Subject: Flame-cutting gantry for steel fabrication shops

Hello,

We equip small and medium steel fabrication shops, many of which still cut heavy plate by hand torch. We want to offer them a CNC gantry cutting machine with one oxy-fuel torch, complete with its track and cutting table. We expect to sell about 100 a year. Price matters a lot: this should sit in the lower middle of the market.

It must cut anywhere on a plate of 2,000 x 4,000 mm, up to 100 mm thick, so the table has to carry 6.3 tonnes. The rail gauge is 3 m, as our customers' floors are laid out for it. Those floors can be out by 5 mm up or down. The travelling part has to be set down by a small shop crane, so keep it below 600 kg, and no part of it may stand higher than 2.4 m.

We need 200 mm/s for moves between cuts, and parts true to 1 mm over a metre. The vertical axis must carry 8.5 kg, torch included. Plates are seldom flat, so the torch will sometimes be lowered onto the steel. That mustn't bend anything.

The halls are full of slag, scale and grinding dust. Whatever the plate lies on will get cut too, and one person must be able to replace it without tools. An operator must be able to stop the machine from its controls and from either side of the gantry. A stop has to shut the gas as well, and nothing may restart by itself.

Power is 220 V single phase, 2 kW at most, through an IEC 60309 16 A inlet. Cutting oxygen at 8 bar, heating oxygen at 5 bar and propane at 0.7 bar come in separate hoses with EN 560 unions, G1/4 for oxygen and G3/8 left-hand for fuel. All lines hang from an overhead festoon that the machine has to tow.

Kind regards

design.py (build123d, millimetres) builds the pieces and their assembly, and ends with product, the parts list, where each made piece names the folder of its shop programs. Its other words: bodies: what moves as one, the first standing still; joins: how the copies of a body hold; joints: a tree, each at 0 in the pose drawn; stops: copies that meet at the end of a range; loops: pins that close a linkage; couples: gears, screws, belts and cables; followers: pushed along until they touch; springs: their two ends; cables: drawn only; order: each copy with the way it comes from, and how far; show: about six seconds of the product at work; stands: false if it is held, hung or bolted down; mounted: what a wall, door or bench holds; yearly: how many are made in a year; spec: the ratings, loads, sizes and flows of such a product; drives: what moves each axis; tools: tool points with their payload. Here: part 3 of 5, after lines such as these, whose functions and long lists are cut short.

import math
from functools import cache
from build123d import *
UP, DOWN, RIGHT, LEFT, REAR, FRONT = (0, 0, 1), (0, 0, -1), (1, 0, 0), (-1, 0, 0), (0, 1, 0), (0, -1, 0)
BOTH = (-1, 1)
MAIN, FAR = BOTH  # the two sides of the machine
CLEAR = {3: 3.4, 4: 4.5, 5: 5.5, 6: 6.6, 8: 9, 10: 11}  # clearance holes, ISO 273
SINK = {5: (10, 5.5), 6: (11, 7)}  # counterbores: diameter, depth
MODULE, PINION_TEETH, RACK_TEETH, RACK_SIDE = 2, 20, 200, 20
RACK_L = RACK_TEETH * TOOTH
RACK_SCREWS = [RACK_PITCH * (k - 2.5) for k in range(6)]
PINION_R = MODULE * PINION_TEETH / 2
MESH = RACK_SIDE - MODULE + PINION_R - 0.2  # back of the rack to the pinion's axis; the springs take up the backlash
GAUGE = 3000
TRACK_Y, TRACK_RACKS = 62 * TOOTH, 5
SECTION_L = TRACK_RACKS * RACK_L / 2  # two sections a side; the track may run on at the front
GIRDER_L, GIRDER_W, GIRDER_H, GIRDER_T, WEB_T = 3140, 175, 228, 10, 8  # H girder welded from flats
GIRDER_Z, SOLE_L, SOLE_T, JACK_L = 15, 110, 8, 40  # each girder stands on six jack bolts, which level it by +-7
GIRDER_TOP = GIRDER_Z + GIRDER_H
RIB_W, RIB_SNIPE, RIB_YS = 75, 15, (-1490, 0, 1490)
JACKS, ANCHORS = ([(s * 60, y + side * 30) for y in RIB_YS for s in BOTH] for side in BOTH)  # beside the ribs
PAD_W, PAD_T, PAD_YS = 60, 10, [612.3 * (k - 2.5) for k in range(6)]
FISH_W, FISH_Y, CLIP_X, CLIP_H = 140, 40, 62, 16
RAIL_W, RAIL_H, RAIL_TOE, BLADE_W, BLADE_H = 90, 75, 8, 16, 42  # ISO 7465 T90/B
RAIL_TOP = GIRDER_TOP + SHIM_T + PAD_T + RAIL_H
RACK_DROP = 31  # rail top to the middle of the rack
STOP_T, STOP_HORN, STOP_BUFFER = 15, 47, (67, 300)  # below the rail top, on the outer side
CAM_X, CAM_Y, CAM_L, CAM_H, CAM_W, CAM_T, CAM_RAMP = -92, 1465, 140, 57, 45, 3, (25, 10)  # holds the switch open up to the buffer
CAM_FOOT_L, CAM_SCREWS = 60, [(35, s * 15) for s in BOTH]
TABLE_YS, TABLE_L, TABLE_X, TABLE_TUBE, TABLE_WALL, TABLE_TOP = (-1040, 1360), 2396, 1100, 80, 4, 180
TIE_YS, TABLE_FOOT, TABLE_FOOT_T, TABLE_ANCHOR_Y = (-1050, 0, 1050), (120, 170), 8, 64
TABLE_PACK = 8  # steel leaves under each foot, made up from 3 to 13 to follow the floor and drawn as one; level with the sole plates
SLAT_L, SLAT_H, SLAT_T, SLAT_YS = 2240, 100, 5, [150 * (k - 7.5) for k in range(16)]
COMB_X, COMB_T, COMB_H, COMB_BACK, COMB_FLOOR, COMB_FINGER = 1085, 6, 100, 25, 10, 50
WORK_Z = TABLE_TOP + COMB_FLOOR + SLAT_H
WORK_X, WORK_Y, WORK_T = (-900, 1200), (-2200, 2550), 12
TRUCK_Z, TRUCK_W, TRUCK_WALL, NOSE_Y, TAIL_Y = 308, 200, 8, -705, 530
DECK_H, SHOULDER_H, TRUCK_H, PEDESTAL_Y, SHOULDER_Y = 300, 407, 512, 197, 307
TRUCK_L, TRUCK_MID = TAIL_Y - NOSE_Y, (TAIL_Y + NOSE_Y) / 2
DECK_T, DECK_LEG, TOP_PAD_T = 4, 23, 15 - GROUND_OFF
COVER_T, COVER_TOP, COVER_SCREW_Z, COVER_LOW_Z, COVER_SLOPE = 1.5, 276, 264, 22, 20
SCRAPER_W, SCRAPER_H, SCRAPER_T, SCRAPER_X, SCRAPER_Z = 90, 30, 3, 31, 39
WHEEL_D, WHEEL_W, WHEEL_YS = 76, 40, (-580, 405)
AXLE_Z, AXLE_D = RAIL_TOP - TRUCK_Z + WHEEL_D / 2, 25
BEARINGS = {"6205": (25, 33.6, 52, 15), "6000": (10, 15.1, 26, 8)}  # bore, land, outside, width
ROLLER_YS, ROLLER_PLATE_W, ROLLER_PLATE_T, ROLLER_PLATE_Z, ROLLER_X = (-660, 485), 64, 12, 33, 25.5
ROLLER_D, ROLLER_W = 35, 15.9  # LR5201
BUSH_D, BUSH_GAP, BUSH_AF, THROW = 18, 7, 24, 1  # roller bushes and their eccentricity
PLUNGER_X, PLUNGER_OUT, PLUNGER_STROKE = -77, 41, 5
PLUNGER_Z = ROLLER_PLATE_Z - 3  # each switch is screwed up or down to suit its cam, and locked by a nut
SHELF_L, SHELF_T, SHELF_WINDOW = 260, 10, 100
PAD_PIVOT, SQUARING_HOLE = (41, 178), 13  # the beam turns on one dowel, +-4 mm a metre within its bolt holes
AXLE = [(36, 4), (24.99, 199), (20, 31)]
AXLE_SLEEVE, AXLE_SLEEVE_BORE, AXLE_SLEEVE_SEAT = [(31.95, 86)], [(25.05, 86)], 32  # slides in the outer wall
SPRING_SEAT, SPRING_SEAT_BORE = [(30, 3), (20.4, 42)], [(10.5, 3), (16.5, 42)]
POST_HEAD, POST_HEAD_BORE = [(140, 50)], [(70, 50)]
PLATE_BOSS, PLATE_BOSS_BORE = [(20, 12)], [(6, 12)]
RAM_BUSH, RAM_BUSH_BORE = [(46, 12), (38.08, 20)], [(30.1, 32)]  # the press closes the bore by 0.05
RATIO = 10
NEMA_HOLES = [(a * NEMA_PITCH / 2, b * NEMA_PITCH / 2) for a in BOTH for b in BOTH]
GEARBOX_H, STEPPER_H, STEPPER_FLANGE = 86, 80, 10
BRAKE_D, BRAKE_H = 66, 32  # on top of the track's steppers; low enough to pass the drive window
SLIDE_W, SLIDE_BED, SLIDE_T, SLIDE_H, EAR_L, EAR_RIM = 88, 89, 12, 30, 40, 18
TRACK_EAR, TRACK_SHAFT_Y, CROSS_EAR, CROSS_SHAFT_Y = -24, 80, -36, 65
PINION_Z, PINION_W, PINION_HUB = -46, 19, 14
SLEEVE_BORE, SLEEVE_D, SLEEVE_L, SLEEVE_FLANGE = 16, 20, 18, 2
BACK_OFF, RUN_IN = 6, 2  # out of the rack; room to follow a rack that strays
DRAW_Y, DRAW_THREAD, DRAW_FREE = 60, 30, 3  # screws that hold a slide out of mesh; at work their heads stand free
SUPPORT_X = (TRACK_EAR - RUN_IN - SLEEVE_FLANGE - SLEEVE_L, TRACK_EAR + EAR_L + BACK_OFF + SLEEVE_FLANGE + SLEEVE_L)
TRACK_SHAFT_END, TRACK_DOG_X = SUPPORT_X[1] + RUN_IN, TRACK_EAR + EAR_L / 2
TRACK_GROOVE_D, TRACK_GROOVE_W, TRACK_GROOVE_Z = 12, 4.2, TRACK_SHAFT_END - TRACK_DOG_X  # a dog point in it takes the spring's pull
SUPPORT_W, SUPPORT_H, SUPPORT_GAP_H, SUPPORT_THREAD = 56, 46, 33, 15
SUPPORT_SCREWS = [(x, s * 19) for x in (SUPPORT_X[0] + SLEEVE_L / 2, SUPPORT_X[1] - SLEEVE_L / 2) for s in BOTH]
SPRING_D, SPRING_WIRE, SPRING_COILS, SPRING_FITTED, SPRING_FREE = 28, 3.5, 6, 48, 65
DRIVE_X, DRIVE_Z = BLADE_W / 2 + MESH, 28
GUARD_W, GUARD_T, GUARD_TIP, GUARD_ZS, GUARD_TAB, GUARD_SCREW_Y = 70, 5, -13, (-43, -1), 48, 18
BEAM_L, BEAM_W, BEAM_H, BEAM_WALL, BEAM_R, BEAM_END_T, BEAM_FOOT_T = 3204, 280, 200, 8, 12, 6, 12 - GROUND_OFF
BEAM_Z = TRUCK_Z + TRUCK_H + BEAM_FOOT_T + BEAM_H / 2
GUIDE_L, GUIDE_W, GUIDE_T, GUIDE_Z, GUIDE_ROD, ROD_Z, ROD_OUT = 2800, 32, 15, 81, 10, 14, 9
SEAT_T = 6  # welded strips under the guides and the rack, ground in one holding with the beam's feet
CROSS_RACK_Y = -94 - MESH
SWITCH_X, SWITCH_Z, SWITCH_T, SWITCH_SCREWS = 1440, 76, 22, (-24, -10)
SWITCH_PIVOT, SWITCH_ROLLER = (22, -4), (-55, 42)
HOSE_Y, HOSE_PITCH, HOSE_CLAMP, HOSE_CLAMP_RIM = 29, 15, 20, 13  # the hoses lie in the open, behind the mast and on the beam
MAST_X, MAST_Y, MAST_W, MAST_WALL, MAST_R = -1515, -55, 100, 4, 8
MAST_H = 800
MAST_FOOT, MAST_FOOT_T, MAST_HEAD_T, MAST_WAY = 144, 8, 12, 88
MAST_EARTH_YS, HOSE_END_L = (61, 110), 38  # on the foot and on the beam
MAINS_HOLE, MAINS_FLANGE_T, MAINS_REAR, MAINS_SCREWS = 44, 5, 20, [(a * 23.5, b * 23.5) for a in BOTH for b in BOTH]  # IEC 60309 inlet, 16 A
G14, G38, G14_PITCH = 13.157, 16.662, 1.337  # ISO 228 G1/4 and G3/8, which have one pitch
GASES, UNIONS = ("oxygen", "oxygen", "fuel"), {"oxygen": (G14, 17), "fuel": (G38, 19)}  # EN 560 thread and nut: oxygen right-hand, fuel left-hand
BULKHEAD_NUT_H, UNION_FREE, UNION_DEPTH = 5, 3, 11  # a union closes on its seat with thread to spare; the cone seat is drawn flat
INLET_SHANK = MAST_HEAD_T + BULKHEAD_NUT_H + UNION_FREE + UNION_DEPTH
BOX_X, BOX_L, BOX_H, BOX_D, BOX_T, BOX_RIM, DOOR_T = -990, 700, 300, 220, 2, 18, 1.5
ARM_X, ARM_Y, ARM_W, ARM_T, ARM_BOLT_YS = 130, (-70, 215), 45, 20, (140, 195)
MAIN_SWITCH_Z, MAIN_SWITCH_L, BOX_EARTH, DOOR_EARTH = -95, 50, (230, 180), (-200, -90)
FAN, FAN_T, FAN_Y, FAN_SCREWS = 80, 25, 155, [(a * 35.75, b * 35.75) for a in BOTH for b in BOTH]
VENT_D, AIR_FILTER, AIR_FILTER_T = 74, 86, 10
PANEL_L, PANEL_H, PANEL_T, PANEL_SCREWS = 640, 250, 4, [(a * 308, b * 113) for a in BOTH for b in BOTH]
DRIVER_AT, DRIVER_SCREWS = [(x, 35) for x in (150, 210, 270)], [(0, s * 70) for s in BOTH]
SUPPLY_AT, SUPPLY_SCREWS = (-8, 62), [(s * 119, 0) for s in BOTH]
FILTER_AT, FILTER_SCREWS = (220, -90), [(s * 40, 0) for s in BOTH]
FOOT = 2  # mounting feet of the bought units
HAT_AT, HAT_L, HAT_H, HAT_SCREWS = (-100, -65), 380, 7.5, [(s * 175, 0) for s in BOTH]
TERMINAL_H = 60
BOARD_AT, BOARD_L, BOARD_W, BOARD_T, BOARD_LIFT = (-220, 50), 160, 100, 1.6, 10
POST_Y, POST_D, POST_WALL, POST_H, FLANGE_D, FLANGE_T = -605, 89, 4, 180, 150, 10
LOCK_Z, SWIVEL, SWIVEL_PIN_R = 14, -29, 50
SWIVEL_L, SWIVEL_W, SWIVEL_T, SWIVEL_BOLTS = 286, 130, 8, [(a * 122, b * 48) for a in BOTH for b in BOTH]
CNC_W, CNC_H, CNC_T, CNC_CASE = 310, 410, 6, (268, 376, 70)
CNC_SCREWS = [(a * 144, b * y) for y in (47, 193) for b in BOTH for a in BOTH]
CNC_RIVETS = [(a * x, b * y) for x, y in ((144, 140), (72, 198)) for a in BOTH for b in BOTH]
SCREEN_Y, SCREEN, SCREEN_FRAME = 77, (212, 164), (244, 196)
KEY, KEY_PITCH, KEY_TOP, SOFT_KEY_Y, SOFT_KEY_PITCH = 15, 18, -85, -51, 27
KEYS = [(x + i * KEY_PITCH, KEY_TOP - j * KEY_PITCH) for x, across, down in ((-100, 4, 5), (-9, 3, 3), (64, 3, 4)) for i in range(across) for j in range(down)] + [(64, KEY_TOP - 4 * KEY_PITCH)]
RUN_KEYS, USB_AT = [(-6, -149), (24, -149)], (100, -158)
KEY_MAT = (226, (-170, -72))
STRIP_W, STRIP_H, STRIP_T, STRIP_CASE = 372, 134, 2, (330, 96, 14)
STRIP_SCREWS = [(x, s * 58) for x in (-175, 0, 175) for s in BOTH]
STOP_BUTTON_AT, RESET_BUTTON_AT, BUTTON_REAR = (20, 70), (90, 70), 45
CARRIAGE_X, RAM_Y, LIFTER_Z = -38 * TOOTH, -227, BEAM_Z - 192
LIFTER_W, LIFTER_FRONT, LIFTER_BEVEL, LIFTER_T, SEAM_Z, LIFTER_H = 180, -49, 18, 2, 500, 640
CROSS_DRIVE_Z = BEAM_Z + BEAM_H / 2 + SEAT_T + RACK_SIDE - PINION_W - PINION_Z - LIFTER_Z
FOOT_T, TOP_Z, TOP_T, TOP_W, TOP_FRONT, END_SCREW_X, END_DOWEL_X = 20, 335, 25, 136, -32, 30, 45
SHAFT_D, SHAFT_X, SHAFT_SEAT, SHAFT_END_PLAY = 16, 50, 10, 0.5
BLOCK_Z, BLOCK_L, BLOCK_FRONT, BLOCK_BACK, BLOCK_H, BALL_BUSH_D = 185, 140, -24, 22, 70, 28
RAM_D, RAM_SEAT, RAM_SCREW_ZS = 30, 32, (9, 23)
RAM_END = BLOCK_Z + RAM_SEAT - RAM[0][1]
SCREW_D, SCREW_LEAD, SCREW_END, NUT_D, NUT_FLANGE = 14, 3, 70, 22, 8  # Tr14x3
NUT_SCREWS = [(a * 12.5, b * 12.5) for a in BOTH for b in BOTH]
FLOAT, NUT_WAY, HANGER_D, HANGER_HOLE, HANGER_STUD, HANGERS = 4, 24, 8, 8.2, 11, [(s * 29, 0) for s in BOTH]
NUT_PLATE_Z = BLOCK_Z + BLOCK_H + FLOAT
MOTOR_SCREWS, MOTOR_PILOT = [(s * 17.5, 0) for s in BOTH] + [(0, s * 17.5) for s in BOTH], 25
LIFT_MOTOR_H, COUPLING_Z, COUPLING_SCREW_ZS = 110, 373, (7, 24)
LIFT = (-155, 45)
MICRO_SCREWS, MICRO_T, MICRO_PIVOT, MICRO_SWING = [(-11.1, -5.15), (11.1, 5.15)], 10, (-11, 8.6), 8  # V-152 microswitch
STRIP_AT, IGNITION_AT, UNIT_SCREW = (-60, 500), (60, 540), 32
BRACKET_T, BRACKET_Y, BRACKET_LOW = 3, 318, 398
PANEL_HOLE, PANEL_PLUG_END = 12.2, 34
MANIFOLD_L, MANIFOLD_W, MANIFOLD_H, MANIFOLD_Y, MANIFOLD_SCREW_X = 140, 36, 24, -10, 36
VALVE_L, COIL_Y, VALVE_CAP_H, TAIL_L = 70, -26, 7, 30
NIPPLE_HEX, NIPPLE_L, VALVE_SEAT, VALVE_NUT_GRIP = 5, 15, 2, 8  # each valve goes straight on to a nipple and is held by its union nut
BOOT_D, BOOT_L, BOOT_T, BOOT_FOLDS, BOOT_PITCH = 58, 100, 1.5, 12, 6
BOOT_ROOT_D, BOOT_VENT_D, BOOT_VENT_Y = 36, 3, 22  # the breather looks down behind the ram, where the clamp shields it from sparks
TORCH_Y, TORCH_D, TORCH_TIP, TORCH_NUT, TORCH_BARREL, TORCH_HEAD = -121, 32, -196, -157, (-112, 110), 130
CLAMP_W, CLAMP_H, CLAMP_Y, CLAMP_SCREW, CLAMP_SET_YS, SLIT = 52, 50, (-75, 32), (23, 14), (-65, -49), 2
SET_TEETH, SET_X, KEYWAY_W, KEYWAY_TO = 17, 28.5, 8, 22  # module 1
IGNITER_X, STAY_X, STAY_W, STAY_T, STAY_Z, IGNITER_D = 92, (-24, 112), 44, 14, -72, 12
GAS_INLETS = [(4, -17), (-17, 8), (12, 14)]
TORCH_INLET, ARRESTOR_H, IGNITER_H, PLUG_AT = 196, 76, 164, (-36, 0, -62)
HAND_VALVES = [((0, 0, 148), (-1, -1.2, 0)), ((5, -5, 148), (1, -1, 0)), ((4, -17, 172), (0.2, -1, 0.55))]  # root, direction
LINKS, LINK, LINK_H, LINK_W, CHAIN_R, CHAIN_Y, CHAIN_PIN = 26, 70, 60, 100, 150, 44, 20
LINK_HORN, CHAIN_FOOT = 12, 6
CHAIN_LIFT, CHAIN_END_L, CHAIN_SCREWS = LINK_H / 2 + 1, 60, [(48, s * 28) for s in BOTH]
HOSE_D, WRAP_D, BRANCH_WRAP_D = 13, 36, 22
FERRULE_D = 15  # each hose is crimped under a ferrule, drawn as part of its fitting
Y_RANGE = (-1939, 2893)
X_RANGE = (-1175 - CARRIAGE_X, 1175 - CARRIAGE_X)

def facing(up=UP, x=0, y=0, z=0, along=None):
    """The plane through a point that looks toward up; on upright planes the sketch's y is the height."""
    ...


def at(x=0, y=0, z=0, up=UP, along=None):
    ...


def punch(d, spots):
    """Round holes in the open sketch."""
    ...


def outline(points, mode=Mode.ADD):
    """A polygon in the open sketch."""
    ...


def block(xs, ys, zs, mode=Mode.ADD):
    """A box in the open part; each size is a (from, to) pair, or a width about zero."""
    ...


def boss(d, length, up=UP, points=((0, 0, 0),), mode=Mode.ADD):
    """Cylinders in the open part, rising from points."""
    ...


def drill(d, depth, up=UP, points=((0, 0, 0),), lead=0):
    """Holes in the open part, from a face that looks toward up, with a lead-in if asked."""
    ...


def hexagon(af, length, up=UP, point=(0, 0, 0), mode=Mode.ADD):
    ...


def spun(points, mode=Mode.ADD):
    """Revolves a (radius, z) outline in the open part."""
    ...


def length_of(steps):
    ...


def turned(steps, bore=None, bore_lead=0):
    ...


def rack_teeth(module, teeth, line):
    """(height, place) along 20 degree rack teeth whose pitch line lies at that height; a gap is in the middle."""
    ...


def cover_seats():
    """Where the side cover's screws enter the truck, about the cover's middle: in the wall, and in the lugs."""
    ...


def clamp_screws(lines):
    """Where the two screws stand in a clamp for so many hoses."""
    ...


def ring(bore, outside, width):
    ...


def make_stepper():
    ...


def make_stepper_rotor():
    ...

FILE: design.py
def make_brake_stepper():
    with BuildPart() as p:
        add(make_stepper())
        boss(BRAKE_D, BRAKE_H, UP, [(0, 0, STEPPER_H)])
        boss(8.2, BRAKE_H + 3, UP, [(0, 0, STEPPER_H - 11)], Mode.SUBTRACT)
        boss(16, 14, UP, [(0, 0, STEPPER_H + BRAKE_H)])  # keyed plug for motor and brake
    return p.part


def make_brake_stepper_rotor():
    with BuildPart() as p:
        add(make_stepper_rotor())
        boss(8, BRAKE_H, UP, [(0, 0, STEPPER_H - 11)])  # its rear end, which the brake holds
    return p.part


def make_lifter_shaft():
    with BuildPart() as p:
        turned([(SHAFT_D - 0.01, TOP_Z - FOOT_T + 2 * SHAFT_SEAT - SHAFT_END_PLAY)])
    return p.part


def make_ball_bush():
    return ring(SHAFT_D + 0.03, BALL_BUSH_D, BLOCK_H)


def make_lead_screw():
    with BuildPart() as p:
        turned([(SCREW_D, TOP_Z + TOP_T - 16 - SCREW_END), (10, 25), (8, 18)])
    return p.part


def make_lead_nut():
    with BuildPart() as p:
        boss(44, NUT_FLANGE)
        boss(NUT_D - 0.05, 26, DOWN)
        drill(SCREW_D + 0.1, 26 + NUT_FLANGE, UP, [(0, 0, NUT_FLANGE)])
        drill(CLEAR[4], NUT_FLANGE, DOWN, NUT_SCREWS)
    return p.part


def make_shaft_nut():
    with BuildPart() as p:
        spun([(5, 0), (6.75, 0), (9, 1.3), (9, 7.6), (5, 7.6)])
        with PolarLocations(9, 4):
            Box(3, 3, 8, mode=Mode.SUBTRACT)
    return p.part


def make_coupling():
    with BuildPart() as p:
        add(ring(8, 20, 30))
        drill(4, 10, FRONT, [(0, -10, z) for z in COUPLING_SCREW_ZS])
    return p.part


def make_lift_motor():
    with BuildPart() as p:
        spun([(4.05, -2), (MOTOR_PILOT / 2, -2), (MOTOR_PILOT / 2, 0), (21, 0), (21, 35), (22.5, 35), (22.5, LIFT_MOTOR_H), (0, LIFT_MOTOR_H), (0, 20), (4.05, 20)])
        drill(4, 9, DOWN, MOTOR_SCREWS)
    return p.part


def make_lift_motor_shaft():
    with BuildPart() as p:
        boss(8, 42.9, UP, [(0, 0, -23)])
    return p.part


def make_boot():
    root, crest, cuff = BOOT_ROOT_D / 2, BOOT_D / 2, RAM_BUSH[0][0] / 2 - 0.5
    folds = [(root if k % 2 else crest, -RAM_BUSH[0][1] - k * BOOT_PITCH / 2) for k in range(2 * BOOT_FOLDS + 1)]
    outside = [(cuff + BOOT_T, 0), (cuff + BOOT_T, -10)] + folds + [(RAM_D / 2 + BOOT_T, 10 - BOOT_L), (RAM_D / 2 + BOOT_T, -BOOT_L)]
    with BuildPart() as p:
        spun(outside + [(r - BOOT_T, z) for r, z in outside[::-1]])
        with Locations((0, 0, 2 - BOOT_L)):
            add(ring(RAM_D + BOOT_T, RAM_D + 4 * BOOT_T, 5))  # the tie round its lower cuff
        drill(BOOT_VENT_D, BOOT_PITCH, DOWN, [(0, BOOT_VENT_Y, 10 - BOOT_L)])
    return p.part


def make_boot_clip():
    cuff = RAM_BUSH[0][0] + 2 * BOOT_T
    return ring(cuff - 1.2, cuff + 0.4, 6)


def make_star_knob():
    with BuildPart() as p:
        with BuildSketch(Plane.XY.offset(58)):
            Circle(21)
            with PolarLocations(25.5, 7):
                Circle(7, mode=Mode.SUBTRACT)
        extrude(amount=16)
        spun([(0, 58), (17, 58), (22, 62), (22, 68), (14, 74), (0, 74)], Mode.INTERSECT)
        boss(20, 14, UP, [(0, 0, 44)])
        boss(8, 44)
    return p.part


def chain_cheeks(pivot, root, outer):
    """A pair of side plates from root to an eye at pivot, in the open part: the outer or the inner leaves."""
    far, thick = (LINK_W / 2, 4) if outer else (LINK_W / 2 - 4.2, 4.3)
    for s in BOTH:
        with BuildSketch(Plane.XZ.offset(s * far)) as leaf:
            with Locations((pivot, 0)):
                Circle(LINK_H / 2)
            with Locations(((pivot + root) / 2, 0)):
                Rectangle(abs(pivot - root), LINK_H)
            punch(CHAIN_PIN + (0 if outer else 0.2), [(pivot, 0)])
            if abs(pivot - root) < CHAIN_END_L:
                punch(LINK_H + 1, [(LINK - pivot, 0)])
        extrude(leaf.sketch, amount=-s * thick)


def chain_web(xs, eyes):
    """The full thickness of the side plates between the eyes, in the open part."""
    for s in BOTH:
        with BuildSketch(Plane.XZ.offset(s * LINK_W / 2)) as web:
            with Locations((sum(xs) / 2, 0)):
                Rectangle(xs[1] - xs[0], LINK_H)
            punch(LINK_H + 1, [(x, 0) for x in eyes])
        extrude(web.sketch, amount=-s * 8.5)


def make_chain_link():
    with BuildPart() as p:
        for s in BOTH:
            block((LINK / 2 - 12, LINK / 2 + 12), LINK_W - 10, (s * LINK_H / 2, s * (LINK_H / 2 - 5)))
        chain_web((LINK_HORN, LINK - LINK_HORN), (0, LINK))
        chain_cheeks(0, LINK - LINK_HORN, True)
        chain_cheeks(LINK, LINK_HORN, False)
    return p.part


def chain_end(outer):
    with BuildPart() as p:
        block((-CHAIN_END_L, -LINK_H / 2 - 4), LINK_W, (-CHAIN_LIFT, CHAIN_FOOT - CHAIN_LIFT))
        block((-CHAIN_END_L, 4 - CHAIN_END_L), LINK_W, (-CHAIN_LIFT, -HOSE_D / 2 - 0.5))  # comb that hoses and cables are tied to
        chain_web((-CHAIN_END_L, -LINK_HORN), (0,))
        chain_cheeks(0, -CHAIN_END_L, outer)
        drill(CLEAR[6], CHAIN_FOOT, DOWN, [(-x, y, -CHAIN_LIFT) for x, y in CHAIN_SCREWS])
    return p.part


def make_chain_anchor():
    return chain_end(False)


def make_chain_tow():
    return chain_end(True)


def make_chain_pin():
    with BuildPart() as p:
        spun([(0, -8.5), (CHAIN_PIN / 2, -8.5), (CHAIN_PIN / 2, 0), (13, 0), (12, 1.5), (0, 1.5)])
    return p.part

# ---------------------------------------------------------------- bought gas parts

def make_torch():
    low, high = TORCH_BARREL
    r = TORCH_D / 2 - 0.02
    teeth = rack_teeth(1, 40, SET_X - SET_TEETH / 2)
    with BuildPart() as p:
        spun([(0, TORCH_NUT + 12), (12, TORCH_NUT + 12), (14, low - 6), (r, low), (r, high), (18, high), (18, TORCH_HEAD), (14, TORCH_HEAD), (14, TORCH_HEAD + 6), (26, TORCH_HEAD + 14), (26, TORCH_HEAD + 26), (0, TORCH_HEAD + 26)])
        hexagon(24, 12, UP, (0, 0, TORCH_NUT))
        with BuildSketch(facing(FRONT, z=9 * math.pi)):
            outline([(10, teeth[0][1])] + teeth + [(10, teeth[-1][1])])
        extrude(amount=KEYWAY_W / 2 - 0.1, both=True)
        for (x, y), gas in zip(GAS_INLETS, GASES):
            boss(14, TORCH_INLET - UNION_FREE - TORCH_HEAD - 26, UP, [(x, y, TORCH_HEAD + 26)])
            boss(UNIONS[gas][0], UNION_FREE + UNION_DEPTH, UP, [(x, y, TORCH_INLET - UNION_FREE)])
        for root, way in HAND_VALVES:
            way = Vector(way).normalized()
            boss(12, 40, way, [root])
            hexagon(17, 9, way, Vector(root) + way * 24)
            boss(26, 9, way, [Vector(root) + way * 40])
            boss(10, 3, way, [Vector(root) + way * 49])
        drill(5, UNION_DEPTH, UP, [(x, y, TORCH_INLET + UNION_DEPTH) for x, y in GAS_INLETS])
        drill(15, 10, DOWN, [(0, 0, TORCH_NUT)])
    return p.part


def make_nozzle():
    length = TORCH_NUT - TORCH_TIP
    with BuildPart() as p:
        spun([(0.8, -length), (4, -length), (7.5, 20 - length), (7.5, 10), (0.8, 10)])
    return p.part


def make_arrestor(gas):
    with BuildPart() as p:
        spun([(2.5, 0), (9, 0), (9, 14), (10.5, 14), (10.5, 42), (7, 42), (7, 60), (FERRULE_D / 2, 60), (FERRULE_D / 2, ARRESTOR_H), (2.5, ARRESTOR_H)])
        for z in (0, 46):
            hexagon(19, 11, UP, (0, 0, z))
        drill(5, ARRESTOR_H, DOWN)
        drill(UNIONS[gas][0], UNION_DEPTH, DOWN)
    return p.part


def make_igniter():
    head = Vector(-36, 0, -88)
    with BuildPart() as p:
        with BuildLine() as pipe:
            FilletPolyline((0, 0, -4), (0, 0, -62), head, radius=18)
        with BuildSketch(Plane.XY.offset(-4)):
            Circle(5)
        sweep(path=pipe.line)
        spun([(0, -4), (IGNITER_D / 2, -4), (IGNITER_D / 2, STAY_T), (12, STAY_T), (12, STAY_T + 8), (6, STAY_T + 8), (6, 60), (9, 60), (9, 104), (11, 104), (11, 128), (7, 128), (7, 148), (FERRULE_D / 2, 148), (FERRULE_D / 2, IGNITER_H), (0, IGNITER_H)])
        for z in (88, 134):
            hexagon(19, 11, UP, (0, 0, z))
        boss(12, 34, (1, -1, 0), [(0, 0, 73)])  # needle valve
        boss(24, 7, (1, -1, 0), [(22, -22, 73)])
        boss(26, 26, (-36, 0, -26), [head + Vector(7, 0, 5)])  # burner
        hexagon(16, 26, UP, head)
        drill(10, 8, UP, [head + Vector(0, 0, 26)])
    return p.part


def make_spark_plug():
    with BuildPart() as p:
        spun([(0, -8), (5, -8), (5, 0), (7, 0), (11, 5), (11, 18), (8, 21), (12, 25), (12, 40), (6, 46), (0, 46)])
    return p.part


def make_gas_valve():
    with BuildPart() as p:
        block(24, (-42, -4), 22)
        boss(8.5, 4, FRONT)
        boss(11, VALVE_SEAT, REAR)  # the collar that the union nut draws on to the nipple
        hexagon(17, 10, FRONT, (0, -42, 0))
        boss(FERRULE_D, VALVE_L - 52, FRONT, [(0, -52, 0)])
        boss(12, 48, UP, [(0, COIL_Y, 11)])
        hexagon(19, VALVE_CAP_H, DOWN, (0, COIL_Y, -11))
        drill(5, VALVE_L + VALVE_SEAT, REAR, [(0, VALVE_SEAT, 0)])
    return p.part


def make_union_nut():
    with BuildPart() as p:
        hexagon(UNIONS["oxygen"][1], VALVE_SEAT + VALVE_NUT_GRIP + 2.5, UP, (0, 0, -2.5))
        drill(G14, VALVE_SEAT + VALVE_NUT_GRIP, DOWN)
        drill(8.7, 2.5)
    return p.part


def make_union_nipple():
    with BuildPart() as p:
        boss(G14, NIPPLE_L + 8, UP, [(0, 0, -8)])
        hexagon(17, NIPPLE_HEX)
        drill(5, NIPPLE_L + 8, DOWN, [(0, 0, -8)])
    return p.part


def make_valve_coil():
    with BuildPart() as p:
        with BuildSketch():
            RectangleRounded(28, 36, 4)
            punch(12, [(0, 0)])
        extrude(amount=42)
        block(16, (-26, -18), (12, 36))  # DIN 43650 plug
    return p.part


def make_hose_tail():
    with BuildPart() as p:
        boss(G14, 8, DOWN)
        hexagon(17, 8)
        boss(FERRULE_D, TAIL_L)
        drill(6, TAIL_L + 8, DOWN, [(0, 0, -8)])
    return p.part


def make_gas_inlet(gas):
    r = UNIONS[gas][0] / 2
    with BuildPart() as p:
        spun([(3, -INLET_SHANK), (r, -INLET_SHANK), (r, 0), (11, 0), (11, 54), (r, 54), (r, 68), (3, 68)])
        hexagon(24, 10)
        drill(6, 10, DOWN)
    return p.part


def make_bulkhead_nut(gas):
    with BuildPart() as p:
        hexagon(22, BULKHEAD_NUT_H)
        drill(UNIONS[gas][0], BULKHEAD_NUT_H, DOWN)
    return p.part


def make_hose_end(gas):
    d, flats = UNIONS[gas]
    with BuildPart() as p:
        hexagon(flats, 16)
        boss(FERRULE_D, HOSE_END_L)
        drill(6, HOSE_END_L, DOWN)
        drill(d, UNION_DEPTH, DOWN)
    return p.part


def make_hose_clamp(lines):
    with BuildPart() as p:  # its two halves are drawn as one
        block(2 * clamp_screws(lines)[1] + HOSE_CLAMP_RIM, HOSE_CLAMP, (0, HOSE_CLAMP))
        drill(HOSE_D, HOSE_CLAMP, FRONT, [(HOSE_PITCH * (k - (lines - 1) / 2), -HOSE_CLAMP / 2, HOSE_CLAMP / 2) for k in range(lines)])
        drill(CLEAR[5], HOSE_CLAMP, DOWN, [(x, 0) for x in clamp_screws(lines)])
    return p.part


def make_blanking_plug():
    with BuildPart() as p:
        hexagon(8, 3.5)
        boss(5, 5, DOWN)
    return p.part


# ---------------------------------------------------------------- bought electrics

def key_shapes(gap):
    with Locations(*KEYS):
        Rectangle(KEY + gap, KEY + gap)
    with Locations(*RUN_KEYS):
        RegularPolygon(10 + gap / 2, 8, rotation=22.5)


def make_controller():
    w, h, depth = CNC_CASE
    with BuildPart() as p:
        with BuildSketch():
            RectangleRounded(CNC_W, CNC_H, 4)
            punch(CLEAR[4], CNC_SCREWS)
        extrude(amount=CNC_T)
        block(w, h, (-depth, 0))
        block(w + 4, h + 8, (CNC_T - 1, CNC_T), Mode.SUBTRACT)
        drill(8.5, 2, UP, [(x, y, CNC_T) for x, y in CNC_SCREWS])
        drill(5, 4, UP, [(x, 0, CNC_T) for x, _ in CNC_SCREWS[:2]])
        drill(5, 0.6, UP, [(x, y, CNC_T) for x, y in CNC_RIVETS])
        with BuildSketch(Plane.XY.offset(2)):
            key_shapes(0.6)
            with Locations((0, SCREEN_Y)):
                Rectangle(*SCREEN_FRAME)
        extrude(amount=CNC_T, mode=Mode.SUBTRACT)
        block(*KEY_MAT, (1, 2), Mode.SUBTRACT)
        with BuildSketch(facing(UP, 0, SOFT_KEY_Y, CNC_T - 1)):
            with GridLocations(SOFT_KEY_PITCH, 0, 8, 1):
                Rectangle(KEY, KEY)
        extrude(amount=2)
        with Locations((*USB_AT, CNC_T - 1)):
            block(18, 16, (0, 6))
            block(12.5, 5, (0, 6), Mode.SUBTRACT)  # USB A
            block(4, (-22, -8), (0, 3))
            block(17, (-31, -22), (0, 9))  # its dust cap
        for x in (-60, 0, 60):
            block((x - 20, x + 20), (-150, -134), (-depth - 12, -depth))  # D-sub plugs
    return p.part


def make_key_mat():
    with BuildPart() as p:
        block(*KEY_MAT, (1, 2))
        with BuildSketch(Plane.XY.offset(2)):
            key_shapes(0)
        extrude(amount=CNC_T - 1)
    return p.part


def make_screen_frame():
    with BuildPart() as p:
        with BuildSketch():
            Rectangle(*SCREEN_FRAME)
            Rectangle(*SCREEN, mode=Mode.SUBTRACT)
        extrude(amount=3.5)
    return p.part


def make_screen():
    with BuildPart() as p:
        block(*SCREEN, (0, 2))
    return p.part


def make_switch_strip():
    w, h, depth = STRIP_CASE
    with BuildPart() as p:
        with BuildSketch():
            RectangleRounded(STRIP_W, STRIP_H, 3)
            punch(CLEAR[4], STRIP_SCREWS)
        extrude(amount=STRIP_T)
        block(w, h, (-depth, 0))
        with BuildSketch(Plane.XY.offset(STRIP_T)):
            with GridLocations(44, 44, 7, 2):
                Rectangle(22, 18)
        extrude(amount=0.6)
    return p.part


def push_button(head):
    """A 22 mm pilot device; head is its outline beyond the bezel."""
    with BuildPart() as p:
        spun([(0, -BUTTON_REAR), (10, -BUTTON_REAR), (10, -14), (11, -14), (11, 0), (15, 0), (15, 8)] + head)
    return p.part


def make_stop_button():
    return push_button([(10, 8), (10, 16), (20, 16), (20, 22), (12, 27), (0, 27)])


def make_reset_button():
    return push_button([(12, 8), (12, 7), (0, 7)])


def make_main_switch():
    with BuildPart() as p:
        block(43, 43, (-MAIN_SWITCH_L, 0))
        boss(22, 10)
        boss(19, 16)
        block(6, 18, (16, 30))
    return p.part


def make_button_nut():
    return ring(22, 30, 6)


def make_panel_nut():
    with BuildPart() as p:
        hexagon(15, 3)
        drill(12, 3, DOWN)
    return p.part


def panel_part(front):
    """A part that comes through a panel from behind, with an M12 x 0.75 neck; front is its outline beyond the neck."""
    with BuildPart() as p:
        spun([(front[-1][0], -16), (9, -16), (9, 0), (6, 0), (6, 10)] + front)
    return p.part


def make_toggle_switch():
    return panel_part([(1.8, 10), (3, 26), (0, 27)])


def make_panel_socket():
    return panel_part([(5.5, 10), (5.5, 20), (4.5, 20), (4.5, 12), (0, 12)])


def make_panel_plug():
    with BuildPart() as p:
        spun([(6, 6.5), (7.5, 6.5), (7.5, 16), (6.5, 16), (6.5, 26), (4, PANEL_PLUG_END), (0, PANEL_PLUG_END), (0, 20), (5.6, 20), (5.6, 10.5), (6, 10.5)])
    return p.part


def make_pilot_lamp():
    return panel_part([(3, 13), (0, 13.5)])


def make_lead_bush():
    return panel_part([(3.5, 10)])


def make_mains_inlet():
    with BuildPart() as p:
        with BuildSketch():
            RectangleRounded(62, 62, 6)
            punch(CLEAR[4], MAINS_SCREWS)
        extrude(amount=MAINS_FLANGE_T)
        boss(MAINS_HOLE - 1, MAINS_REAR, DOWN)
        boss(47.5, 50)
        drill(43.5, 37, UP, [(0, 0, 50)])
        with PolarLocations(8.75, 3):
            Cylinder(2.5, 48, align=(Align.CENTER, Align.CENTER, Align.MIN))
    return p.part


def make_plunger_switch():
    with BuildPart() as p:
        spun([(0, -30), (6, -30), (6, 24), (3.55, 24), (3.55, 8), (0, 8)])
        hexagon(17, 5)
    return p.part


def make_switch_plunger():
    with BuildPart() as p:
        boss(7, PLUNGER_OUT - 8 - PLUNGER_STROKE, UP, [(0, 0, 8 + PLUNGER_STROKE)])
        fillet(p.edges().sort_by(Axis.Z)[-1], 3)
    return p.part


def lever_switch(side):
    pivot, roller = ((side * x, z) for x, z in (SWITCH_PIVOT, SWITCH_ROLLER))
    with BuildPart() as p:
        with BuildSketch():
            RectangleRounded(64, 26, 3)
            punch(CLEAR[4], [(side * x, 0) for x in SWITCH_SCREWS])
        extrude(amount=SWITCH_T)
        boss(12, 5, UP, [(*pivot, SWITCH_T)])
        with BuildSketch(Plane.XY.offset(SWITCH_T + 5)):
            SlotCenterPoint((Vector(pivot) + Vector(roller)) / 2, roller, 8)
        extrude(amount=2)
        boss(18, 6, UP, [(*roller, SWITCH_T + 1)])
    return p.part


def make_left_switch():
    return lever_switch(MAIN)


def make_right_switch():
    return lever_switch(FAR)


def make_microswitch():
    with BuildPart() as p:
        with BuildSketch():
            RectangleRounded(28, 16, 2)
            punch(3.1, MICRO_SCREWS)
        extrude(amount=MICRO_T)
    return p.part


def make_microswitch_lever():
    with BuildPart() as p:
        boss(1.1, 4.3, UP, [(0, 0, MICRO_T / 2)])
        block((0, 32), (-0.5, 0), (MICRO_T / 2, MICRO_T / 2 + 4.3))
    return p.part


def footed_unit(size, foot, screws):
    """A box on a 2 mm mounting foot, in the open part."""
    block(*foot, (0, FOOT))
    block(*size[:2], (0, size[2]))
    drill(CLEAR[4], FOOT, DOWN, screws)


def make_stepper_driver():
    with BuildPart() as p:
        footed_unit((52, 128, 97), (52, 151), DRIVER_SCREWS)
        for z in range(12, 92, 14):
            block((10, 26), 128, (z, z + 9), Mode.SUBTRACT)  # cooling fins
        for ys in ((-56, -10), (18, 56)):
            block((-20, -8), ys, (97, 109))  # plug-in terminals
    return p.part


def make_drive_supply():
    with BuildPart() as p:
        footed_unit((225, 124, 41), (248, 30), SUPPLY_SCREWS)
        block((88, 113), 100, (28, 41), Mode.SUBTRACT)
    return p.part


def make_mains_filter():
    with BuildPart() as p:
        footed_unit((64, 50, 38), (92, 20), FILTER_SCREWS)
    return p.part


def make_ignition_coil():
    with BuildPart() as p:
        footed_unit((36, 52, 30), (16, 76), [(0, s * UNIT_SCREW) for s in BOTH])
    return p.part


def make_terminal_strip():
    with BuildPart() as p:
        footed_unit((22, 54, 16), (22, 76), [(0, s * UNIT_SCREW) for s in BOTH])
    return p.part


def make_hat_rail():
    with BuildPart() as p:
        block(HAT_L, 27, (0, HAT_H))  # EN 60715, 35 x 7.5
        block(HAT_L, 35, (HAT_H - 1, HAT_H))
        block(HAT_L, 25, (1, HAT_H), Mode.SUBTRACT)
        drill(CLEAR[4], 1, DOWN, HAT_SCREWS)
    return p.part


def rail_unit(w, h, depth):
    with BuildPart() as p:
        block(w, h, (-4, depth - 18))
        block(w, 45, (0, depth))
        with BuildSketch(Plane.YZ):
            clip = [(17.5, 0), (17.5, -1), (17, -1), (17.6, -4)]
            outline(clip + [(-y, z) for y, z in clip[::-1]])
        extrude(amount=w / 2, both=True, mode=Mode.SUBTRACT)
        for s in BOTH:
            block(w, (s * 18.7, s * 20), (-4, 10), Mode.SUBTRACT)
    return p.part


def make_breaker():
    return rail_unit(36, 82, 70)


def make_contactor():
    return rail_unit(45, 77, 85)


def make_control_supply():
    return rail_unit(40, 125, 110)


def make_safety_relay():
    return rail_unit(22.5, 99, 110)


def make_mains_terminals():
    return rail_unit(37, 56, TERMINAL_H)


def make_terminal_block():
    return rail_unit(128, 70, TERMINAL_H)


def make_air_filter():
    with BuildPart() as p:  # the mat behind its grille is left out
        with BuildSketch():
            RectangleRounded(AIR_FILTER, AIR_FILTER, 5)
            punch(CLEAR[4], FAN_SCREWS)
            with GridLocations(0, 7.5, 1, 8):
                SlotOverall(60, 5, mode=Mode.SUBTRACT)
        extrude(amount=AIR_FILTER_T)
        drill(FAN, AIR_FILTER_T - 2, DOWN)
    return p.part


def make_fan():
    with BuildPart() as p:
        with BuildSketch():
            RectangleRounded(FAN, FAN, 4)
            punch(4, FAN_SCREWS)
            punch(FAN - 4, [(0, 0)])
            Circle(17)
            with PolarLocations(FAN / 4, 7):
                Rectangle(FAN / 2 - 2, 4)
        extrude(amount=FAN_T)
    return p.part


def make_board_pillar():
    with BuildPart() as p:
        hexagon(5.5, BOARD_LIFT)
        boss(3, 5, DOWN)
        drill(3, 7, UP, [(0, 0, BOARD_LIFT)])
    return p.part


# ---------------------------------------------------------------- where each copy goes, in the order of assembly

places, bodies = {}, {"track": []}
joins, joints, couples, springs, stops, drives, followers, anchored, cables = [], [], [], [], [], [], [], [], []
HERE = Location()
# Set screws, and the screws of drives and lifter that have no lock nut, take threadlocker


def copy_of(piece, body, place):
    places.setdefault(piece, []).append(place)
    name = f"{piece}-{len(places[piece])}"
    bodies.setdefault(body, []).append(name)
    return name


def point(frame, *xyz):
    return [round(v, 4) for v in (frame * Pos(*xyz or (0, 0, 0))).position]


def toward(frame, way=UP):
    return [round(v, 6) for v in (frame * Pos(*way)).position - frame.position]


def grid(frame, spots, z=0):
    return [frame * at(x, y, z) for x, y in spots]


class Stage:
    """A sub-assembly: its body, its frame and its steps."""

    def __init__(self, name, body, frame=HERE):
        self.name, self.body, self.frame, self.steps = name, body, frame, []

    def step(self, names, way, travel, path):
        moves = {"path": [toward(self.frame, move) for move in path]} if path else {"from": toward(self.frame, way), "travel": travel}
        self.steps.append({"put": names, **moves})

    def put(self, piece, spots=(HERE,), way=None, travel=60, path=None, body=None, **joined):
        """Copies of one piece. They come from way, or else along their own axes; weld=[...], press=[...] name what they are joined to."""
        names, batches = [copy_of(piece, body or self.body, self.frame * spot) for spot in spots], {}
        for name, spot in zip(names, spots):
            batches.setdefault(way or tuple(toward(spot)), []).append(name)
            joins.extend([name, other, kind] for kind, others in joined.items() for other in others)
        for side, batch in batches.items():
            self.step(batch, side, travel, path)
        return names

    def unit(self, parts, spot, way=None, travel=60, path=None):
        """The parts of one bought unit, each as (piece, body) or (piece, body, place in the unit)."""
        names = [copy_of(piece, body or self.body, self.frame * spot * (own[0] if own else HERE)) for piece, body, *own in parts]
        self.step(names, way or toward(spot), travel, path)
        return names

    def take(self, other, way=UP, travel=300, path=None):
        self.steps.append({"group": other.name, "steps": other.steps})
        self.step(["@" + other.name], way, travel, path)


def joint(name, kind, on, frame, axis=UP, moves=None, **words):
    joints.append({"name": name, "type": kind, "on": on, "moves": moves or name, "at": point(frame), "axis": toward(frame, axis), **words})


def outward(side):
    return Rot(0, 0, 90 - 90 * side)


BEAM_AT = at(z=BEAM_Z)
CARRIAGE_AT = at(CARRIAGE_X, RAM_Y, LIFTER_Z)
TORCH_AT = CARRIAGE_AT * at(0, TORCH_Y, RAM_END + CLAMP_H / 2)
CROSS_DRIVE = at(0, CROSS_RACK_Y + MESH - RAM_Y, CROSS_DRIVE_Z, along=REAR)
BOX_AT = BEAM_AT * at(BOX_X, BEAM_W / 2, BEAM_H / 2 + ARM_W)
PANEL = at(0, BOX_T + length_of(PLATE_BOSS) + PANEL_T, BOX_H / 2, REAR)
MAST_AT = BEAM_AT * at(MAST_X, MAST_Y, BEAM_H / 2)
MAST_HEAD_AT = MAST_AT * at(z=2 * MAST_FOOT_T + MAST_H)
POST_AT = at(-GAUGE / 2, POST_Y, TRUCK_Z + DECK_H)
CONSOLE_AT = POST_AT * at(z=FLANGE_T + POST_H + length_of(POST_HEAD) + SWIVEL_T) * Rot(0, 0, SWIVEL)
VALVES = at(0, MANIFOLD_Y, LIFTER_H + BRACKET_T + MANIFOLD_H / 2)
SIDE_NAME = {MAIN: "main", FAR: "far"}
Y_LIMITS = {MAIN: ("front limit", "rear limit"), FAR: ("far limit",)}  # each truck homes on its own front cam, which squares the gantry

machine = Stage("machine", "track")
joint("Y", "slide", "track", at(-GAUGE / 2, 0, RAIL_TOP), REAR, "gantry", range=Y_RANGE, lifts_off=True)  # its weight keeps it on the rails
joint("X", "slide", "gantry", at(CARRIAGE_X, -BEAM_W / 2 - SEAT_T - ROD_OUT, BEAM_Z), RIGHT, "carriage", range=X_RANGE)
joint("Z", "slide", "carriage", CARRIAGE_AT, UP, "lead nut", range=LIFT)
joint("float", "slide", "lead nut", CARRIAGE_AT * at(*HANGERS[0], NUT_PLATE_Z), UP, "ram", range=(0, FLOAT), holds_by="load")


def lay_track(side):
    """One run of track. Gives the rails, the rack that the gantry stands on, and the cams."""
    centre = at(side * GAUGE / 2, TRACK_Y) * outward(side)
    sections, sole = [centre * at(y=side * end * SECTION_L / 2) for end in BOTH], RAIL_TOP - RAIL_H
    for k, frame in enumerate(sections):
        anchored.extend(machine.put("Sole plate", [frame * at(y=y) for y in RIB_YS]))
        s = Stage(f"{SIDE_NAME[side]} girder {k + 1}", "track", frame * at(z=GIRDER_Z))
        foot = s.put("Girder foot")
        web = s.put("Girder web", [at(z=GIRDER_H / 2)], weld=foot)
        cap = s.put("Girder cap", [at(z=GIRDER_H - GIRDER_T)], weld=web)
        for face in BOTH:
            s.put("Girder rib", [at(face * WEB_T / 2, y, GIRDER_H / 2, (0, -face, 0)) for y in RIB_YS], (face, 0, 0), 120, weld=web + foot + cap)
        end = side * BOTH[k]
        s.put("End stop", [at(y=end * (GIRDER_L + STOP_T) / 2, up=FRONT)], (0, end, 0), weld=web + foot + cap)
        s.put("Buffer 30x25", [at(STOP_BUFFER[0], end * GIRDER_L / 2, STOP_BUFFER[1], (0, -end, 0))])
        for x, y in JACKS:
            s.put("Hex nut M10", [at(x, y, GIRDER_T)], path=[(0, 0, 20), (2 * x, 0, 0)])
            s.put("Hex bolt M10x40", [at(x, y, SOLE_T + JACK_L - GIRDER_Z)], path=[(0, 0, 50), (2 * x, 0, 0)])
        anchored.extend(foot)
        machine.take(s)
    machine.put("Rail shim", [frame * at(0, y, GIRDER_TOP) for frame in sections for y in PAD_YS])
    machine.put("Rail pad", [centre * at(0, end * (SECTION_L / 2 + y), sole - PAD_T) for end in BOTH for y in PAD_YS[1:]])
    machine.put("Fishplate", [centre * at(z=sole - PAD_T)])
    rails = [machine.put("Rail", [frame * at(z=sole)])[0] for frame in sections]
    clips = [frame * at(y=y) * outward(k) * at(CLIP_X, 0, sole) for frame in sections for y in PAD_YS for k in BOTH]
    machine.put("Rail clip", clips, travel=100)
    machine.put("Flange bolt M10x40", [clip * at(z=CLIP_H) for clip in clips], travel=110)
    spots = [centre * at(BLADE_W / 2, (k - TRACK_RACKS // 2) * RACK_L, RAIL_TOP - RACK_DROP - RACK_SIDE / 2) for k in range(TRACK_RACKS)]
    racks = [machine.put("Track rack", [spot], travel=100)[0] for spot in spots]
    machine.put("Cap screw M6x16", [spot * at(SINK[6][1] - BLADE_W, y, RACK_SIDE / 2, LEFT) for spot in spots for y in RACK_SCREWS], travel=120)
    spots = [centre * at(CAM_X, side * end * (SECTION_L / 2 + CAM_Y), GIRDER_TOP) for end, _ in zip(BOTH, Y_LIMITS[side])]
    cams = machine.put("Limit cam", spots, travel=100)
    machine.put("Cap screw M6x12", [screw for spot in spots for screw in grid(spot, CAM_SCREWS, CAM_T)], travel=100)
    return rails, racks[TRACK_RACKS // 2], cams


def build_table():
    carrying = []
    for k, middle in enumerate(TABLE_YS):
        s, z = Stage(f"table {k + 1}", "track", at(y=middle)), TABLE_TOP - TABLE_TUBE / 2
        sides = []
        for x in (-TABLE_X, 0, TABLE_X):
            legs = []
            for y in TIE_YS:
                pack = machine.put("Table pack", [at(x, middle + y)])
                foot = s.put("Table foot", [at(x, y, TABLE_PACK)], rests=pack)
                legs += s.put("Table leg", [at(x, y, (TABLE_TOP - TABLE_TUBE + TABLE_FOOT_T + TABLE_PACK) / 2)], weld=foot)
                anchored.extend(pack)  # the anchors pass through foot and pack
            sides += s.put("Table side", [at(x, 0, z, REAR)], UP, weld=legs)
        for n, pair in zip(BOTH, (sides[:2], sides[1:])):
            s.put("Table tie", [at(n * TABLE_X / 2, y, z, RIGHT) for y in TIE_YS], UP, 120, weld=pair)
        combs = [s.put("Slat comb", [at(n * COMB_X, 0, TABLE_TOP, RIGHT)], UP, weld=[tube])[0] for n, tube in enumerate(sides, -1)]
        machine.take(s, travel=400)
        slats = machine.put("Slat", [at(0, middle + y, TABLE_TOP + COMB_FLOOR) for y in SLAT_YS], travel=200, rests=combs)
        carrying += [slat for slat, y in zip(slats, SLAT_YS) if WORK_Y[0] < middle + y < WORK_Y[1]]
    machine.put("Work plate", [at(z=WORK_Z)], rests=carrying)


def rack_drive(s, name, axis, hand, rack, newtons, brake=False):
    """Gearbox, stepper and pinion on a slide. hand is the way the pinion turns as the axis goes forward."""
    pinion, rotor, top = name + " pinion", name + " rotor", SLIDE_T + GEARBOX_H
    _, output, sun = s.unit([("Gearbox", None), ("Gearbox output", pinion), ("Gearbox input", rotor)], at(z=SLIDE_T), travel=120)
    s.put("Cap screw M5x16", grid(at(z=SINK[5][1], up=DOWN), NEMA_HOLES), travel=80)
    stepper = "Brake stepper" if brake else "Stepper"
    motor = s.unit([(stepper, None), (stepper + " rotor", rotor)], at(z=top))
    s.put("Cap screw M5x20", grid(HERE, NEMA_HOLES, top + STEPPER_FLANGE), travel=120)
    wheel = s.put("Pinion", [at(z=PINION_Z)], DOWN, body=pinion)
    s.put("Set screw M5x6", [at(16, 0, PINION_Z + PINION_W + PINION_HUB / 2, RIGHT)], body=pinion)
    s.put("Pinion guard", way=RIGHT, travel=80)
    s.put("Cap screw M5x12", [at(SLIDE_W / 2 + GUARD_T, k * GUARD_SCREW_Y, SLIDE_T / 2, RIGHT) for k in BOTH])
    stops.append({"joint": s.body, "at": 0, "between": wheel + [rack]})
    joint(pinion, "hinge", s.body, s.frame * at(z=SLIDE_T))
    joint(rotor, "hinge", s.body, s.frame * at(z=top))
    couples.append({"follows": pinion, "drive": axis, "ratio": hand * math.degrees(1 / PINION_R), "between": wheel + [rack], "unit": True})
    couples.append({"follows": rotor, "drive": pinion, "ratio": RATIO, "between": [sun, output], "unit": True})
    drives.append({"joint": axis, "by": motor, "rated": newtons, "peak": 2 * newtons, "speed": 200, "brake": brake})


def mesh_spring(s, x, y, way, shaft_body, other_body):
    """A spring that starts at x on a slide shaft, with its seat and nut."""
    end, flange, up = x + way * SPRING_FITTED, SPRING_SEAT[0][1], (way, 0, 0)
    spring = s.put("Mesh spring", [at(x, y, SLIDE_H / 2, up)], travel=90, body=shaft_body)
    seat = s.put("Spring seat", [at(end + way * flange, y, SLIDE_H / 2, (-way, 0, 0))], up, 90, body=shaft_body)
    s.put("Lock nut M10", [at(end + way * flange, y, SLIDE_H / 2, up)], body=shaft_body)
    springs.append({"copy": spring[0], "from": [other_body, point(s.frame, x, y, SLIDE_H / 2)], "to": [shaft_body, point(s.frame, end, y, SLIDE_H / 2)]})
    return seat


def track_drive(side, frame, rack):
    name, z = SIDE_NAME[side], SLIDE_H / 2
    s, (inner, outer) = Stage(name + " drive", name + " slide", frame), SUPPORT_X
    slide = s.put("Track slide")
    for y in (-TRACK_SHAFT_Y, TRACK_SHAFT_Y):
        b = Stage(f"{name} support {y:+}", "gantry", frame)
        support = b.put("Slide support", [at(y=y)])
        bushes = [b.put("Slide bush", [at(x + k * SLEEVE_L, y, z, (k, 0, 0))], path=[(k * 22, 0, 0), (0, 0, -50)], press=support) for k, x in ((1, inner), (-1, outer))]
        s.take(b, travel=80)
        s.put("Track shaft", [at(TRACK_SHAFT_END, y, z, LEFT)], travel=130)
        s.put("Dog screw", [at(TRACK_DOG_X, y + math.copysign(TRACK_GROOVE_D / 2 + 12, y), z, (0, y, 0))])
        mesh_spring(s, inner, y, -1, s.body, "gantry")
    # Nine turns in, these two draw the pinion clear; so they stand while a drive is fitted or a truck is set on its rail
    s.put("Draw screw", [at(outer + DRAW_FREE, k * DRAW_Y, z, RIGHT) for k in BOTH])
    joint(s.body, "slide", "gantry", frame * at(0, TRACK_SHAFT_Y, z), RIGHT, range=(0, BACK_OFF))
    stops.append({"joint": s.body, "at": BACK_OFF, "between": slide + bushes[1]})
    rack_drive(s, name, "Y", side, rack, 500, brake=True)
    return s

def build_truck(side, rails, rack, cams):
    name, out, wall = SIDE_NAME[side], outward(side), (TRUCK_W - TRUCK_WALL) / 2
    frame = at(side * GAUGE / 2, 0, TRUCK_Z)
    w = Stage(name + " truck weldment", "gantry", frame)  # MAG fillets
    walls = w.put("Inner wall", [at(-side * wall, up=RIGHT)])
    plates = w.put("Roller plate", [at(0, y, ROLLER_PLATE_Z) * out for y in ROLLER_YS], (side, 0, 0), weld=walls)
    plates += w.put("Drive shelf", [at(z=DRIVE_Z + SUPPORT_H) * out], (side, 0, 0), 200, weld=walls)
    walls += w.put("Outer wall", [at(side * wall, up=RIGHT)], (side, 0, 0), weld=plates)
    w.put("Shoulder", [outward(k) * at(0, PEDESTAL_Y, SHOULDER_H) for k in BOTH], travel=220, weld=walls)
    pad = w.put("Top pad", [at(z=TRUCK_H - TOP_PAD_T)], weld=walls)
    d = Stage("post deck with its pad", "gantry", frame) if side == MAIN else w
    deck = d.put("Post deck" if side == MAIN else "Front deck", [at(0, -SHOULDER_Y, DECK_H)], travel=260, weld=walls)
    if side == MAIN:
        d.put("Post pad", [at(0, POST_Y, DECK_H - DECK_T)], DOWN, weld=deck)
        w.take(d, travel=260)
    w.put("Rear deck", [at(0, TAIL_Y - TRUCK_WALL, DECK_H)], travel=260, weld=walls)
    cover = at(y=TRUCK_MID) * out
    for end in BOTH:
        n = Stage(f"{name} nose {end:+}", "gantry", frame * cover)
        nose = n.put("Nose plate", [at(y=side * end * (TRUCK_L - TRUCK_WALL) / 2, up=FRONT)], weld=walls)
        n.put("Cover lug", [seat for seat in cover_seats()[1] if seat.position.Y * side * end > 0], weld=nose)
        w.take(n, (0, end, 0))
    s = Stage(name + " truck", "gantry", frame)
    s.take(w)
    for k, y in enumerate(ROLLER_YS):
        for flank, word in zip(BOTH, ("inner", "outer")):
            # The main truck guides; the far truck's rollers are turned 1 off the rail, so that the gauge may stray.
            roller, eccentric = f"{name} {word} roller {k + 1}", side == FAR or word == "inner"
            seat = at(side * flank * ROLLER_X, y, ROLLER_PLATE_Z + ROLLER_PLATE_T + BUSH_GAP, DOWN, REAR if side == MAIN else (flank, 0, 0))
            nut, by_hand_hole = at(*point(seat, THROW * eccentric, 0, 0)), [(0, 0, 120), (side * 200, 0, 0)]
            spot = nut * at(z=-ROLLER_PLATE_T - 2 * BUSH_GAP, up=DOWN)
            s.put("Eccentric bush" if eccentric else "Roller bush", [seat], path=by_hand_hole)  # a deep socket turns it with the truck on its rail
            s.put("Lock nut M12", [nut], path=by_hand_hole)
            s.put("Roller spacer", [spot * at(up=DOWN)], DOWN)
            s.unit([("Side roller core", None), ("Side roller", roller)], spot)
            s.put("Roller bolt M12x60", [spot * at(z=ROLLER_W)], travel=80)
            joint(roller, "hinge", "gantry", frame * spot * at(z=ROLLER_W / 2))
    for k, y in enumerate(WHEEL_YS):
        wheel, axle, width = f"{name} wheel {k + 1}", at(0, y, AXLE_Z, (side, 0, 0)), BEARINGS["6205"][3]
        b = Stage(wheel + " with bearings", wheel, frame * axle)
        tyre = b.put("Wheel", [at(z=-WHEEL_W / 2)])
        for z in (-width, 0):
            joins.append([b.unit([("Inner ring 6205", "gantry"), ("Outer ring 6205", None)], at(z=z))[1], tyre[0], "press"])
        b.put("Circlip", [at(z=width)])
        b.put("Axle spacer", [at(z=-width, up=DOWN)], body="gantry")
        s.take(b, DOWN, 120)
        s.put("Axle sleeve", [axle * at(z=width)], travel=150)
        s.put("Axle", [axle * at(z=-TRUCK_W / 2 - AXLE[0][1])], (-side, 0, 0), 250)
        s.put("Axle washer", [axle * at(z=width + length_of(AXLE_SLEEVE))])
        s.put("Lock nut M20", [axle * at(z=width + length_of(AXLE_SLEEVE) + 3)])
        joint(wheel, "hinge", "gantry", frame * axle)
        couples.append({"follows": wheel, "drive": "Y", "between": tyre + [rails[k]], "friction": True})
    drive = out * at(DRIVE_X, 0, DRIVE_Z)
    s.take(track_drive(side, frame * drive, rack), (side, 0, 0))
    s.put("Cap screw M6x20", [drive * at(x, k * TRACK_SHAFT_Y + y, SUPPORT_H + SHELF_T) for x, y in SUPPORT_SCREWS for k in BOTH], path=[(0, 0, 40), (side * 200, 0, 0)])
    if side == MAIN:
        s.put("Grommet 50x4", [at(0, POST_Y, DECK_H)], snap=deck)
    for y, limit, cam in zip(ROLLER_YS, Y_LIMITS[side], cams):
        spot = at(side * PLUNGER_X, y, PLUNGER_Z, DOWN)
        _, plunger = s.unit([("Plunger switch", None), ("Switch plunger", limit)], spot, travel=90)
        s.put("Thin nut M12x1", [at(side * PLUNGER_X, y, ROLLER_PLATE_Z + ROLLER_PLATE_T)], path=by_hand_hole)
        joint(limit, "slide", "gantry", frame * spot * at(z=PLUNGER_OUT / 2), DOWN, range=(0, PLUNGER_STROKE))
        followers.append({"joint": limit, "between": [plunger, cam], "toward": -1})
    s.put("Dowel 8x24", [at(*PAD_PIVOT, TRUCK_H - 13)], press=pad)  # the gantry is squared about it, and the bolts are tightened last
    s.put("Side cover", [cover], (side, 0, 0))
    s.put("Cap screw M5x8", [cover * seat * at(z=COVER_T) for seats in cover_seats() for seat in seats])
    scrapers = [at(0, NOSE_Y, SCRAPER_Z, FRONT), at(0, TAIL_Y, SCRAPER_Z, REAR)]
    s.put("Scraper", scrapers)
    s.put("Cap screw M5x10", [spot * at(k * SCRAPER_X, 0, SCRAPER_T) for spot in scrapers for k in BOTH])
    machine.take(s)
